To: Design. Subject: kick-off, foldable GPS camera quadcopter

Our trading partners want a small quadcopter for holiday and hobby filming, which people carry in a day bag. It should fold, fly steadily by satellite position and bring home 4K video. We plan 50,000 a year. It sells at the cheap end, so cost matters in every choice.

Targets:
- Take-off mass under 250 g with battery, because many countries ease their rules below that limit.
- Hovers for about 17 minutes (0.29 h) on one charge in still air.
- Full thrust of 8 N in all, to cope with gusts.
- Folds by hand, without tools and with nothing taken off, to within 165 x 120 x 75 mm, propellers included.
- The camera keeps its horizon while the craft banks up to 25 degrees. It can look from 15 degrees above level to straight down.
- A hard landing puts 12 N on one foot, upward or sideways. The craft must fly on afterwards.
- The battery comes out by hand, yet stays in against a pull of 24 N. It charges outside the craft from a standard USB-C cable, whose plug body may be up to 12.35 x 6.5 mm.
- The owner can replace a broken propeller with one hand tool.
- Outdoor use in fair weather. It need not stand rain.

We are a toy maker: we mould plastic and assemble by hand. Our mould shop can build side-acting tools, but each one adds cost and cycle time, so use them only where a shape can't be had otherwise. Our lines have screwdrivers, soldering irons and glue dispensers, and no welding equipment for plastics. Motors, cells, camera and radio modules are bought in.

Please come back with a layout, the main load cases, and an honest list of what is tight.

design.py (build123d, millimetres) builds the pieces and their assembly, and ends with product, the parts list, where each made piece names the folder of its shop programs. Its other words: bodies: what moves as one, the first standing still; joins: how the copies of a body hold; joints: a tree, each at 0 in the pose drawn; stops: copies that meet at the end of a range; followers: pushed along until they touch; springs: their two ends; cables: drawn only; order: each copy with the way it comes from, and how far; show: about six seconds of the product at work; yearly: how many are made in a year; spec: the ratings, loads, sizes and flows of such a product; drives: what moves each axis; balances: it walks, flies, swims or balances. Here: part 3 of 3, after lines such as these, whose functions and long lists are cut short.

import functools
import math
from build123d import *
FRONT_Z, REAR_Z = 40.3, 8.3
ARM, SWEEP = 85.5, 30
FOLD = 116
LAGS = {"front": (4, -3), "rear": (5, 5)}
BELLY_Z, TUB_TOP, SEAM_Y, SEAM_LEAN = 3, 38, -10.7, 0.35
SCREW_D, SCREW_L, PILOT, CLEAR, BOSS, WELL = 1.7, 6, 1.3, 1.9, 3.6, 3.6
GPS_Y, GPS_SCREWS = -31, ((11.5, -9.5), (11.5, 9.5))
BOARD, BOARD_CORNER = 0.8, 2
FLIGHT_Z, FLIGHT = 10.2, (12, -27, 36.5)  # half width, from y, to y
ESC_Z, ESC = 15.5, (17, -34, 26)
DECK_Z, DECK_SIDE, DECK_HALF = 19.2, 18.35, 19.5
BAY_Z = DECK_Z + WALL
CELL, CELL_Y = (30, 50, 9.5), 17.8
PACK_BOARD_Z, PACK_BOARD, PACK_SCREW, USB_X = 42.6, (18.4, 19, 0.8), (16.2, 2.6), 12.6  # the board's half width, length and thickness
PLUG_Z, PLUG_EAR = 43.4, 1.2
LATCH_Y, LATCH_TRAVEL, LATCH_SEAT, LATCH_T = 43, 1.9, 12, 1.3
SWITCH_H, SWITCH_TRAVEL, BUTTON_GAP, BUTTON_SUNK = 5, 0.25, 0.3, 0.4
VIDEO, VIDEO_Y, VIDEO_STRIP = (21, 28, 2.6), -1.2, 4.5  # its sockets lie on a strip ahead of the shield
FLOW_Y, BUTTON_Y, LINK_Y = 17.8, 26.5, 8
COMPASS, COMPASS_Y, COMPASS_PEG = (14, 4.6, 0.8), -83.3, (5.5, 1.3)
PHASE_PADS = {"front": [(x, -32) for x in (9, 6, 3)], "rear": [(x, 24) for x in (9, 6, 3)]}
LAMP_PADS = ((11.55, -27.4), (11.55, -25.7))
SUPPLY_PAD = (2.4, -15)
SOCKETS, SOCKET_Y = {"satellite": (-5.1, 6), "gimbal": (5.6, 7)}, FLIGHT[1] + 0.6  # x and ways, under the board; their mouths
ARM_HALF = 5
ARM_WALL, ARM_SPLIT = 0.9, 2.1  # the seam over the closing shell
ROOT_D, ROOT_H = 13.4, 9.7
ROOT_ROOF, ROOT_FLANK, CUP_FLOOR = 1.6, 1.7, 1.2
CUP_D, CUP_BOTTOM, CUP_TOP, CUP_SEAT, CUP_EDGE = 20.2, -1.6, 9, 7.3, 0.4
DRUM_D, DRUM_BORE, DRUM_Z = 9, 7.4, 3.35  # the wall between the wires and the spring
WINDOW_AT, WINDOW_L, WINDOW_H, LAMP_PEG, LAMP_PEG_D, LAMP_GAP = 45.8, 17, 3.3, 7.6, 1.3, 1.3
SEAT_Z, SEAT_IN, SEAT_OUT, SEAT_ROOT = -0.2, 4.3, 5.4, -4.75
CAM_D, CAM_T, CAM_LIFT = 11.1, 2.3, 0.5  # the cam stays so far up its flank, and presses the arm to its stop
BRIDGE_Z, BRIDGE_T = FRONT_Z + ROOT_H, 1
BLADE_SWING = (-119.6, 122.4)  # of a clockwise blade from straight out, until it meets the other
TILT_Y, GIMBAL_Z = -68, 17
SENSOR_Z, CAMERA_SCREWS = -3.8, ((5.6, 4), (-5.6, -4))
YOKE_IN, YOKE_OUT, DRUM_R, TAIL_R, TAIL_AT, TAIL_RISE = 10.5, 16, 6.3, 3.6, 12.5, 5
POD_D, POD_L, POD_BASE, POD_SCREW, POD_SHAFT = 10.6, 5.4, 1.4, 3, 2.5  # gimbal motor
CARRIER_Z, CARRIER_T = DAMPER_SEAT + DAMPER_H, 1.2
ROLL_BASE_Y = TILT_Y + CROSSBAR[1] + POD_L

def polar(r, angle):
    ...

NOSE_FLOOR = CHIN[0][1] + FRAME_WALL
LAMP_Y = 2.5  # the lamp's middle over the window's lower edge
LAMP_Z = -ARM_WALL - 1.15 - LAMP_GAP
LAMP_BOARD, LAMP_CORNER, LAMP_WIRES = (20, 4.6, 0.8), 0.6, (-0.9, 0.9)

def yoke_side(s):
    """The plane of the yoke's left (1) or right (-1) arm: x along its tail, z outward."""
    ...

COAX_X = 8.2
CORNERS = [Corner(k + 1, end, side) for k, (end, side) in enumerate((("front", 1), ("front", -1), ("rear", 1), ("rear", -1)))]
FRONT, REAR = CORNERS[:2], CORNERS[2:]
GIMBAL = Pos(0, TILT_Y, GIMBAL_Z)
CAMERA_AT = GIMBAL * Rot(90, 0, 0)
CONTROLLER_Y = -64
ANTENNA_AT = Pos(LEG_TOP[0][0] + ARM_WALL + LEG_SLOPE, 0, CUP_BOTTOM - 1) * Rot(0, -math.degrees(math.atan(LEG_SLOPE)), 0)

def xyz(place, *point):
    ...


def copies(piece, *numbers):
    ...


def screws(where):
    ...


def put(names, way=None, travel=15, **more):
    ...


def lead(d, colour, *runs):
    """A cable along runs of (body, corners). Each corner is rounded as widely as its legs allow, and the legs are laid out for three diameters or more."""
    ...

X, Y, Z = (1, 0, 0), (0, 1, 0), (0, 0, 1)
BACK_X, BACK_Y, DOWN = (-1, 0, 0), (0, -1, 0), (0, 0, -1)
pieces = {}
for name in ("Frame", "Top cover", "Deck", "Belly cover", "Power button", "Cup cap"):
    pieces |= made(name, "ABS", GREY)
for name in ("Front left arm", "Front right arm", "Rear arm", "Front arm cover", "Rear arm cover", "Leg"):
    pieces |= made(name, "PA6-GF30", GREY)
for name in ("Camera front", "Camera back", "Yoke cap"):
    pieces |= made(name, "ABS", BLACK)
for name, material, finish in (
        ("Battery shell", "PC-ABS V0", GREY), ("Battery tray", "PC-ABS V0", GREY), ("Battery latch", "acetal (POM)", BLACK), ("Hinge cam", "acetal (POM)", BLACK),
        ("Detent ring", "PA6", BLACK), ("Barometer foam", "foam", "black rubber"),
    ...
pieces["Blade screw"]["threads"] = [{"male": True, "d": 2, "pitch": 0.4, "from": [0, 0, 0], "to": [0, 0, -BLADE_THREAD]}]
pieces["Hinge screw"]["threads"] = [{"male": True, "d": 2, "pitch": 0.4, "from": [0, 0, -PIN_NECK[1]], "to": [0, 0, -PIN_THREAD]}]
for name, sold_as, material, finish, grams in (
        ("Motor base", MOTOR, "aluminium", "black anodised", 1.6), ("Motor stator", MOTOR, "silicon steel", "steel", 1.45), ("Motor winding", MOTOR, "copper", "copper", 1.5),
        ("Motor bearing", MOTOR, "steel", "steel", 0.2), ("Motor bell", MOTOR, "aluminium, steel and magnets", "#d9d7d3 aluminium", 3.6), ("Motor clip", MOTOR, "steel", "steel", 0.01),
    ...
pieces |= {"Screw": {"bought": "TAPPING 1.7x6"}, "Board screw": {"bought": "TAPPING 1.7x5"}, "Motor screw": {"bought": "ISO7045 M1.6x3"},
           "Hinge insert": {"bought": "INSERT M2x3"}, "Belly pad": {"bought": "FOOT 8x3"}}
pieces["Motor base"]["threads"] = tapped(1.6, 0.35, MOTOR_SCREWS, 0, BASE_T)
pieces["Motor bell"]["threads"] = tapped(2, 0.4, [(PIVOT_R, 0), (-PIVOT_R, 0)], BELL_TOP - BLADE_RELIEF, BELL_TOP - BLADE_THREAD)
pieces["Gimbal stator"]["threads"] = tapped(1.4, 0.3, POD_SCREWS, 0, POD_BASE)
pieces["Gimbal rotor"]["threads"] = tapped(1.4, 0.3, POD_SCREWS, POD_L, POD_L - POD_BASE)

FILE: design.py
pieces["Belly screw"]["threads"] = [{"male": True, "d": SCREW_D, "pitch": -0.64, "from": [0, 0, -0.75], "to": [0, 0, -5]}]
pieces["Gimbal screw"]["threads"] = [{"male": True, "d": 1.4, "pitch": 0.3, "from": [0, 0, 0], "to": [0, 0, -2.5]}]

bodies = {
    "hull": ["Frame-1"],
    "yoke": ["Yoke-1", "Yoke cap-1", "Yoke cap-2", "Gimbal rotor-1", "Gimbal stator-2", "Tilt bearing outer ring-1", *copies("Gimbal screw", 3, 4)],
    "camera": ["Camera front-1", "Camera back-1", "Camera module-1", "Camera glass-1", "Gimbal rotor-2", "Tilt axle-1", "Tilt bearing inner ring-1", *screws("camera")],
    "battery": ["Battery shell-1", "Battery tray-1", "Cell-1", "Cell-2", "Cell pad-1", "Protection board-1", *copies("Board screw", 5, 6)],
    "latch": ["Battery latch-1"],
    "button": ["Power button-1"],
    "plunger": ["Switch plunger-1"],
}
# The cells, the foams, the compass and the belly pads stick by adhesive tape; the battery's case and the arms are closed with acrylic adhesive;
# the tilt axle passes its bearing dry, into glue in the camera's seat; the inserts are pressed in hot;
# the blade, hinge, motor and gimbal screws are set with medium thread lock
joins = [
    ["Visor-1", "Frame-1", "glue"], *([lens, "Visor-1", "glue"] for lens in copies("Corner lens", 1, 2)), *([pad, "Frame-1", "glue"] for pad in copies("Belly pad", 1, 2)),
    ["Battery shell-1", "Battery tray-1", "glue"], ["Cell-1", "Battery tray-1", "glue"], ["Cell-2", "Cell-1", "glue"], ["Cell pad-1", "Cell-2", "glue"],
    ["Compass-1", "Frame-1", "glue"], ["Barometer foam-1", "Flight board-1", "glue"],
    *([unit, "Flight board-1", "solder"] for unit in ("Link socket-1", "Satellite socket-1", "Gimbal socket-1", "Video module-1", "Flow camera-1", "Switch body-1")),
    ["Link header-1", "Motor board-1", "solder"], ["Heat sink-1", "Video module-1", "glue"], ["Gimbal controller-1", "Gimbal carrier-1", "glue"],
    *([damper, holder, "snap"] for damper in copies("Damper", 1, 2, 3, 4) for holder in ("Gimbal carrier-1", "Frame-1")),
    ["Gimbal stator-2", "Yoke-1", "glue"], ["Tilt bearing outer ring-1", "Yoke-1", "glue"], ["Yoke cap-1", "Yoke-1", "glue"], ["Yoke cap-2", "Yoke-1", "glue"],
    ["Tilt axle-1", "Tilt bearing inner ring-1", "press"], ["Tilt axle-1", "Camera front-1", "glue"],
    ["Gimbal rotor-2", "Camera front-1", "glue"], ["Camera glass-1", "Camera front-1", "glue"],
]
joints = [
    {"name": "camera roll", "type": "hinge", "on": "hull", "moves": "yoke", "at": xyz(GIMBAL), "axis": Y, "range": [-30, 30]},
    {"name": "camera tilt", "type": "hinge", "on": "yoke", "moves": "camera", "at": xyz(GIMBAL), "axis": X, "range": [-20, 90]},
    {"name": "latch", "type": "slide", "on": "hull", "moves": "latch", "at": [0, LATCH_Y, DECK_Z], "axis": DOWN, "range": [0, LATCH_TRAVEL]},
    {"name": "battery", "type": "slide", "on": "hull", "moves": "battery", "at": [0, 0, BAY_Z], "axis": Y, "range": [0, 62], "comes_out": True, "after": {"latch": LATCH_TRAVEL},
     "holds_by": ["Battery latch-1", "Battery tray-1"]},
    {"name": "power button", "type": "slide", "on": "hull", "moves": "button", "at": [0, BUTTON_Y, BELLY_Z], "axis": Z, "range": [0, BUTTON_GAP + SWITCH_TRAVEL], "holds_by": "hand"},
    {"name": "switch", "type": "slide", "on": "hull", "moves": "plunger", "at": [0, BUTTON_Y, FLIGHT_Z - SWITCH_H], "axis": Z, "range": [0, SWITCH_TRAVEL]},
]
drives = [{"joint": joint, "by": [f"Gimbal stator-{k}", f"Gimbal rotor-{k}"], "rated": 0.001, "peak": 0.002, "speed": 120} for k, joint in ((1, "camera roll"), (2, "camera tilt"))]
stops = [{"joint": "latch", "at": 0, "between": ["Battery latch-1", "Deck-1"]}, {"joint": "latch", "at": LATCH_TRAVEL, "between": ["Battery latch-1", "Frame-1"]},
         {"joint": "battery", "at": 0, "between": ["Battery shell-1", "Deck-1"]}]
springs = [{"copy": "Latch spring-1", "from": ["hull", [0, LATCH_Y, LATCH_SEAT]], "to": ["latch", [0, LATCH_Y, DECK_Z - LATCH_T]]}]
followers = [{"joint": "switch", "between": ["Switch plunger-1", "Power button-1"], "toward": -1}]
arm_steps, blade_names = {"front": [], "rear": []}, {}


def stowed(c):
    """Both blades swung back along the arm; a rear rotor is also turned outward, clear of the flank."""
    swings = [(c.hinge.orientation.Z + 180 - place.orientation.Z + 180) % 360 - 180 for place in c.blades]
    return {f"{c.name} rotor": 0 if c.end == "front" else -16, **{f"{c.name} blade {k + 1}": round(a) for k, a in enumerate(swings)}}


for c in CORNERS:
    n, m, front = c.number, (c.number - 1) % 2 + 1, c.end == "front"
    shell = f"{c.name.capitalize()} arm-1" if front else f"Rear arm-{m}"
    cover, cap = f"{c.end.capitalize()} arm cover-{m}", f"{'Leg' if front else 'Cup cap'}-{m}"
    fixed = [f"Motor base-{n}", f"Motor stator-{n}", f"Motor winding-{n}", *copies("Motor bearing", 2 * n - 1, 2 * n)]
    turning, motor_screws = [f"Motor bell-{n}", f"Motor clip-{n}"], copies("Motor screw", 3 * n - 2, 3 * n - 1, 3 * n)
    extras = [f"{piece}-{m}" for piece in ("Lamp window", "Lamp board", "Antenna", "Foot")] if front else []
    arm_body, rotor_body, cam_body = f"{c.name} arm", f"{c.name} bell", f"{c.name} cam"
    bodies[arm_body] = [shell, cover, cap, *fixed, *motor_screws, *extras, *screws(f"{c.name} cover"), *screws(f"{c.name} cup"), f"Hinge spring-{n}"]
    bodies[cam_body] = [f"Hinge cam-{n}"]
    bodies[rotor_body] = [*turning, *copies("Blade screw", 2 * n - 1, 2 * n)]
    behind = REAR[m - 1]  # a front leg passes where the open rear arm stands, so that one folds first
    after = stowed(c) | (stowed(behind) | {f"{behind.name} fold": FOLD} if front else {})
    joints += [
        {"name": f"{c.name} fold", "type": "hinge", "on": "hull", "moves": arm_body, "at": xyz(c.hinge), "axis": [0, 0, c.turn], "range": [0, FOLD], "after": after,
         "holds_by": [f"Hinge cam-{n}", f"Detent ring-{n}"], "lifted": True},
        {"name": f"{c.name} detent", "type": "slide", "on": arm_body, "moves": cam_body, "at": xyz(c.hinge), "axis": Z, "range": [-CAM_LIFT, round(DRUM_Z - SEAT_Z - CAM_LIFT - CAM_T, 2)]},
        {"name": f"{c.name} rotor", "type": "hinge", "on": arm_body, "moves": rotor_body, "at": xyz(c.motor), "axis": [0, 0, -c.turn]}]
    blade_names[n] = copies("Clockwise blade" if c.turn > 0 else "Counter-clockwise blade", *((1, 2) if front else (3, 4)))
    for k, blade in enumerate(blade_names[n]):
        bodies[f"{c.name} blade {k + 1}"] = [blade]
        ends = sorted(round(c.turn * (a + LAGS[c.end][k]), 1) for a in BLADE_SWING)
        joints.append({"name": f"{c.name} blade {k + 1}", "type": "hinge", "on": rotor_body, "moves": f"{c.name} blade {k + 1}", "at": xyz(c.pivots[k]), "axis": Z, "range": ends,
                       "holds_by": "load"})
        stops += [{"joint": f"{c.name} blade {k + 1}", "at": at, "between": [blade, blade_names[n][1 - k]]} for at in ends]
    drives.append({"joint": f"{c.name} rotor", "by": [f"Motor stator-{n}", f"Motor bell-{n}"], "rated": 0.01, "peak": 0.02, "speed": 84000})
    stops += [{"joint": f"{c.name} fold", "at": at, "between": [shell, "Frame-1"]} for at in (0, FOLD)]
    followers.append({"joint": f"{c.name} detent", "between": [f"Hinge cam-{n}", f"Detent ring-{n}"], "toward": -1})
    springs.append({"copy": f"Hinge spring-{n}", "from": [arm_body, xyz(c.hinge, 0, 0, ROOT_H - ROOT_ROOF)], "to": [cam_body, xyz(c.hinge, 0, 0, SEAT_Z + CAM_LIFT + CAM_T)]})
    joins += [[f"Hinge insert-{n}", "Frame-1" if front else "Deck-1", "press"], [cover, shell, "glue"]]
    steps = [put(shell), put([*fixed, *turning], Z), put(motor_screws, DOWN)]
    if front:
        window, lamp, antenna, foot = extras
        joins += [[window, shell, "glue"], [window, cover, "glue"], [lamp, window, "glue"], [antenna, cap, "glue"], [foot, cap, "press"]]
        steps += [{"group": f"lamp {m}", "steps": [put(window), put(lamp, [round(-v, 3) for v in Plane(c.window).z_dir], 6)]}, put(f"@lamp {m}", DOWN),
                  {"group": f"leg {m}", "steps": [put(cap), put(antenna, [round(v, 3) for v in Plane(c.cup * ANTENNA_AT).z_dir], 38), put(foot, DOWN, 8)]}]
    steps += [put(f"Hinge spring-{n}", DOWN), put(f"Hinge cam-{n}", DOWN), put(cover, DOWN), put(screws(f"{c.name} cover"), DOWN),
              put(f"@leg {m}" if front else cap, DOWN), put(screws(f"{c.name} cup"), DOWN, 45)]
    arm_steps[c.end] += [{"group": arm_body, "steps": steps}, put("@" + arm_body, Z, 25)]

# An arm is built upside down, and its closing shell shuts spring and cam in. The battery plug's leads are soldered to the motor board before it goes in,
# the arms' wires through the belly's opening. The flight board follows, its plugs are pushed home from below in open view, and the belly cover comes last.
order = [
    put("Frame-1"), put(copies("Hinge insert", 1, 2), Z), put(copies("Detent ring", 1, 2, 3, 4), Z), put("Compass-1", Z),
    {"group": "motor board", "steps": [put("Motor board-1"), put("Link header-1", DOWN)]}, put("@motor board", Z, 45), put(screws("motor board"), Z, 45),
    put("Latch spring-1", Z, 25), put("Battery latch-1", Z, 25), {"group": "deck", "steps": [put("Deck-1"), put(copies("Hinge insert", 3, 4), DOWN)]},
    *arm_steps["rear"], put("@deck", Z, 40), put(copies("Hinge screw", 3, 4), DOWN, 25), put(screws("deck"), Z, 20), put(screws("shoulder"), DOWN, 25),
    {"group": "gimbal", "steps": [
        put("Gimbal carrier-1"), put(["Gimbal stator-1", "Gimbal rotor-1"], BACK_Y), put(copies("Gimbal screw", 1, 2), Y),
        put("Yoke-1", BACK_Y), put(copies("Gimbal screw", 3, 4), BACK_Y, 25),
        {"group": "camera", "steps": [put("Camera front-1"), put("Camera glass-1", BACK_Y), put("Camera module-1", Y, 20), put("Camera back-1", Y), put(screws("camera"), Y)]},
        put("@camera", BACK_Y, 25), put(["Gimbal stator-2", "Gimbal rotor-2"], X), put(["Tilt bearing outer ring-1", "Tilt bearing inner ring-1"], BACK_X), put("Tilt axle-1", BACK_X),
        put("Yoke cap-1", X), put("Yoke cap-2", BACK_X), put("Gimbal controller-1", Z), put(copies("Damper", 1, 2, 3, 4), DOWN)]},
    put("@gimbal", Z, 50), put("Battery plug-1", Z),
    {"group": "bridge", "steps": [put("Hinge bridge-1"), put(["Satellite module-1", "Satellite patch-1"], Z), put(screws("satellite"), Z)]},
    *arm_steps["front"], put("@bridge", Z), put(copies("Hinge screw", 1, 2), Z, 20), put(screws("bridge"), Z),
    {"group": "visor", "steps": [put("Visor-1"), put(copies("Corner lens", 1, 2), BACK_Y)]}, put("@visor", Z), put("Top cover-1", Z, 20), put(screws("top cover"), DOWN, 20),
    {"group": "flight board", "steps": [put("Flight board-1"), put(["Link socket-1", "Barometer foam-1"], Z), put(["Satellite socket-1", "Gimbal socket-1", "Video module-1", "Flow camera-1"], DOWN),
                                        put(["Switch body-1", "Switch plunger-1"], DOWN), put("Heat sink-1", DOWN)]},
    put("@flight board", DOWN, 20), put(copies("Board screw", 1, 2, 3, 4), DOWN),
    {"group": "belly", "steps": [put("Belly cover-1"), put("Power button-1", Z)]},
    put("@belly", DOWN, 20), put(copies("Belly screw", 1, 2, 3, 4), DOWN), put(copies("Belly pad", 1, 2), DOWN),
    put([name for names in blade_names.values() for name in names], Z), put(copies("Blade screw", *range(1, 9)), Z),
    {"group": "battery", "steps": [put("Battery tray-1"), put("Cell-1", Z), put("Cell-2", Z), put("Cell pad-1", Z),
                                   {"group": "battery top", "steps": [put("Battery shell-1"), put("Protection board-1", DOWN, 28), put(copies("Board screw", 5, 6), DOWN, 28)]},
                                   put("@battery top", Z, 30)]},
    put("@battery", Y, 65, aside={"Battery latch-1": [0, 0, -LATCH_TRAVEL]}),
]

# Rails and cables
#   PACK 7.4 V (8.4 full), 4.3 A hovering: cells (30 A), protection board (30 A, tripping at 40), blade plug (30 A), two 16 AWG leads, motor board.
#     Four motors at their 6 A peak and 2 A for the rest make 26 A. A 1 milliohm shunt tells the flight controller the current, and it eases the throttles above 24 A.
#     Through a 2 A fuse and two pins of the board link, PACK feeds the flight board; switched off, the craft draws 0.02 mA.
#   VBAT: PACK behind the main switch, two MOSFETs on the motor board, which conduct only while the flight controller holds STAGES high.
#     It feeds the four motor stages and their controllers (1.8 A a motor hovering, 5.5 A at full thrust, 6 A peak; each switch conducts a third of the time
#     and bears 5 A steadily, 20 A in pulses; three 26 AWG phase wires of three colours run through each arm), and through a 0.2 A fuse both arm lamps.
#   5 V, 2 A: step-down converter on the flight board; the video module (0.4 A with the camera, to which it gives 3.3 V), and by two 1 A contacts of the
#     seven-way plug (three return) the gimbal controller (1.4 A peak), which drives the roll and tilt motors and reads their Hall sensors and the camera's inertial sensor.
#   3.3 V, 0.6 A: regulator on the flight board; flight controller, inertial sensor, barometer, flow camera, and by a six-way lead the satellite module and the compass.
#   The camera's two leads are loose bundles of fine cores. They run through the hollow tilt axle, laid untwisted at mid tilt, and ask 0.2 mN m at either end of it:
#     one goes to the video module, the inertial sensor's to the gimbal controller. A coaxial lead runs from the video module to the antenna in each leg.
#   The power button starts the converter, and a long press stops it. It is also the stop: while it is pressed it pulls STAGES low, whatever the controller does.
#   A bead of silicone relieves each soldered wire at its pad. The cores of a lead that run together are one cable here
WIRE_Y, WIRE_R = 2.55, DRUM_D / 2 + 1  # beside the spine, and of their corners round the drum
WIRE_ZS = {"phases": (3.85, 4.75, 5.65), "coax": 6.5, "lamp": (7.2, 7.75)}
PAST_BOARD_Y = ESC[1] - 1.6  # between the motor board and the tub's front wall
SOCKET_Z = FLIGHT_Z - 1.45


def through_root(c, z, start):
    """On from start, where y is toward the side the arm folds to, along its other wall and round the drum."""
    wrap = (67, 108) if c.end == "front" else (67, 117)
    way = [(18, -WIRE_Y), (4.6, -WIRE_Y), *(polar(WIRE_R, -a) for a in wrap)]
    return f"{c.name} arm", [xyz(c.hinge, x, c.turn * y, z) for x, y, z in (*start, *((x, y, z) for x, y in way))]


def slack(c, z, *rest):
    """From the root into the hull, in a loop that pays out the 10 mm which folding winds onto the drum; points are for the left side."""
    if c.end == "front":
        k = z - WIRE_ZS["phases"][0]
        loop = [(20.5, -36.6, FRONT_Z + z), (14 + k, -33, FRONT_Z + z), (14 + k, -21 + k / 2, 39 + k), (11 + k, -21 + k / 2, 27 - k)]
    else:
        loop = [(20.5, 34, REAR_Z + z), (15, 34.8, REAR_Z + z + 1.2), (9, 37.3, REAR_Z + z + 3.4), (1, 38.5, REAR_Z + z + 3.4), (1, 31, REAR_Z + z + 3.4)]
    return "hull", [(c.side * x, y, z) for x, y, z in (*loop, *rest)]


def to_socket(x):
    """In a bow with 15 mm of slack, past the motor board, and into a socket under the flight board."""
    return [(x, -20, 42), (x, -20, 29), (x, PAST_BOARD_Y, 27), (x, PAST_BOARD_Y, SOCKET_Z), (x, SOCKET_Y - 2, SOCKET_Z)]


def channel(s, *points, aside=0):
    """Points (along, outward) in the channel of one of the yoke's arms."""
    return [xyz(GIMBAL * yoke_side(s).location, x, aside, z) for x, z in points]


cables, ESC_TOP = [], ESC_Z + BOARD
for c in CORNERS:
    front = c.end == "front"
    for k, (colour, z, (x, y)) in enumerate(zip(("black", "white", "red"), WIRE_ZS["phases"], PHASE_PADS[c.end])):
        spread, side = 1.2 * (k - 1), WIRE_Y if front else -WIRE_Y  # in front they pass behind the lamp
        start = [(ARM - 8, spread, CUP_SEAT), (ARM - 8, spread, 3.4), (ARM - 14, spread, 3.4), (ARM - 25, side, z), (32, side, z)]
        end = [(x, y, 24 - k), (x, y, ESC_TOP)] if front else [(x, y + 3.3, ESC_TOP + 0.55), (x, y, ESC_TOP + 0.45)]
        cables.append(lead(0.9, colour, through_root(c, z, start), slack(c, z, *end)))
    if front:
        for colour, z, at, (x, y) in zip(("yellow", "blue"), WIRE_ZS["lamp"], LAMP_WIRES[::-1], LAMP_PADS):
            at, back = ARM_SPLIT + LAMP_Y + at, LAMP_BOARD[2] - LAMP_Z - ARM_HALF
            start = [(WINDOW_AT, back, at), (WINDOW_AT - 2, z - 6.5, at), (WINDOW_AT - 10, z - 6.5, z)]
            cables.append(lead(0.5, colour, through_root(c, z, start), slack(c, z, (x, y, 21), (x, y, ESC_TOP))))
        start = [(ARM + 1.4, 0, CUP_BOTTOM - 1), (ARM + 1.4, 0, 2.6), (ARM - 7, -WIRE_Y, 2.8), (ARM - 13, -WIRE_Y, 3.2), (ARM - 23, -WIRE_Y, 8), (33, -WIRE_Y, 8)]
        end = [(11, PAST_BOARD_Y, 26), (11, PAST_BOARD_Y, 8), (COAX_X + 2, -22, 6.5), (COAX_X, -17, 7.8), (COAX_X, VIDEO_Y - VIDEO[1] / 2 + 1.1, 7.8)]
        cables.append(lead(0.8, "grey", through_root(c, WIRE_ZS["coax"], start), slack(c, WIRE_ZS["coax"], *end)))
for s, colour in ((1, "red"), (-1, "black")):
    x, y = s * SUPPLY_PAD[0], SUPPLY_PAD[1]
    cables.append(lead(2, colour, ("hull", [(x, y, PLUG_Z), (x, y - 1.5, 30), (x, y, ESC_TOP)])))
    for y, z in ((-5, 26), (-1, 35)):
        cables.append(lead(2, colour if (s > 0) == (z > 30) else "white", ("battery", [(s * (CELL[0] / 2 + 0.8), y, z), (s * 16.6, y, z + 4), (s * 17, y, PACK_BOARD_Z)])))

GPS_PORT, PORT_Z = (GPS_Y - 7.7, BRIDGE_Z + BRIDGE_T - 3), CARRIER_Z + CARRIER_T + 1.7
TAIL = (TAIL_AT + 11, 14.8)  # behind the yoke, where its leads turn up into the bow that lets it roll
OUT_OF_AXLE = ((0, 15.3), (3.9, 15.3), (10, 14.8), TAIL)
cables += [
    *(lead(0.8, colour, ("hull", [(k - 4, *GPS_PORT), (k - 4, GPS_PORT[0], 42), *to_socket(SOCKETS["satellite"][0] + k)])) for colour, k in (("red", 1), ("black", 0), ("white", -1))),
    lead(0.9, "white", ("hull", [(2.5, COMPASS_Y + 1, NOSE_FLOOR + 1.25), (10, -78.5, 43.8), (18.3, -78, 43.4), (18.3, -53, 40), (9, -43.3, 41), (4, GPS_PORT[0], 41), (4, *GPS_PORT)])),
    lead(1.2, "black", ("camera", [xyz(CAMERA_AT, -4.9, -0.35, z) for z in (SENSOR_Z, 0)]), ("yoke", channel(-1, *OUT_OF_AXLE, aside=0.35)),
         ("hull", [(-17, -43.5, 30), (-1, -42.5, 26), (-1, -43.8, 44.5), (0, -28, 44.5), (0, -23, 33), (0, PAST_BOARD_Y, 24), (0, PAST_BOARD_Y, 8), (0, VIDEO_Y - VIDEO[1] / 2 + 0.7, 8.6)])),
    lead(0.6, "grey", ("camera", [xyz(CAMERA_AT, -4.9, 0.6, z) for z in (SENSOR_Z, 0)]), ("yoke", channel(-1, *OUT_OF_AXLE, aside=-0.6)),
         ("hull", [(-20, -47, 27), (-12, -48, 32), (-13, -52, 36), (-13, -50.8, PORT_Z), (-13.5, CONTROLLER_Y - 0.5, PORT_Z), (-10, CONTROLLER_Y - 0.5, PORT_Z)])),
]
for colour, k in (("red", 1), ("black", 0), ("white", -1)):  # the gimbal controller's pairs: supply, return and signal
    y = CONTROLLER_Y - 1.5 + 2 * k
    way = [(10, y, PORT_Z + 0.6), (14.5 - k, y, PORT_Z + 0.6), (14.5 - k, -54 - k, PORT_Z + 0.6), (10.5 - k / 2, -46, 44.5 - k), (7.2, -41.3, 44.5 - k)]
    cables.append(lead(0.8, colour, ("hull", [*way, *to_socket(SOCKETS["gimbal"][0] - k)])))
for dx in (0.5, -0.5):  # each gimbal motor has one lead for its phases and one for its Hall sensors
    roll = [(0, ROLL_BASE_Y - 0.7, GIMBAL_Z + POD_D / 2), (0, ROLL_BASE_Y - 1.2, 30), (-3, -51, PORT_Z), (-3, CONTROLLER_Y + 8, PORT_Z)]
    tilt = [(16.5, -46 - dx, 30), (9, -52, 33), (3, -51, 41), (3, -51, PORT_Z), (3, CONTROLLER_Y + 8, PORT_Z)]
    cables += [lead(0.7, "black", ("hull", [(x + dx, y, z) for x, y, z in roll])),
               lead(0.7, "black", ("yoke", channel(1, (POD_D / 2, TAIL[1]), (TAIL[0] - dx, TAIL[1]), aside=dx)), ("hull", [(x + dx, y, z) for x, y, z in tilt]))]


def spun(angle):
    return {f"{c.name} rotor": angle for c in CORNERS}


def folded(corners, angle):
    return {f"{c.name} fold": angle for c in corners}


FULL_THRUST = 2  # newtons a rotor on a fresh battery, at 13,200 rpm, 0.0184 N m and 5.5 A; it hovers with 0.6 at 7,300
LANDING = 12  # newtons on one foot, upward or sideways: five times the weight
PULL = 24  # newtons on the battery against its latch: thirty times its weight
STOWED = {joint: angle + 1800 * joint.endswith("rotor") for c in CORNERS for joint, angle in stowed(c).items()}

product = {
    "name": "Folding GPS camera quadcopter",
    "yearly": 50000,
    "pieces": pieces, "bodies": bodies, "joins": joins, "joints": joints, "stops": stops, "followers": followers, "springs": springs, "drives": drives,
    "cables": cables, "order": order,
    "balances": True,
    "show": [
        {"move": spun(900) | {"camera tilt": 90}, "seconds": 1.4, "steady": True},
        {"move": spun(1440) | {"camera tilt": 20, "camera roll": 25}, "seconds": 0.9, "steady": True},
        {"move": spun(1800) | {"camera tilt": 0, "camera roll": 0}, "seconds": 0.7, "steady": True},
        {"move": STOWED, "seconds": 0.7},
        {"move": folded(REAR, FOLD), "seconds": 1},
        {"move": folded(FRONT, FOLD), "seconds": 1.1},
    ],
    "spec": {"grams": 240, "volts": 7.4, "watts": 32, "run_hours": 0.29,
             "loads": [*({"on": f"Motor base-{c.number}", "newtons": FULL_THRUST, "way": Z} for c in CORNERS),
                       {"on": "Foot-1", "newtons": LANDING, "way": Z}, {"on": "Foot-2", "newtons": LANDING, "way": X},
                       {"joint": "battery", "newtons": PULL}]},
}
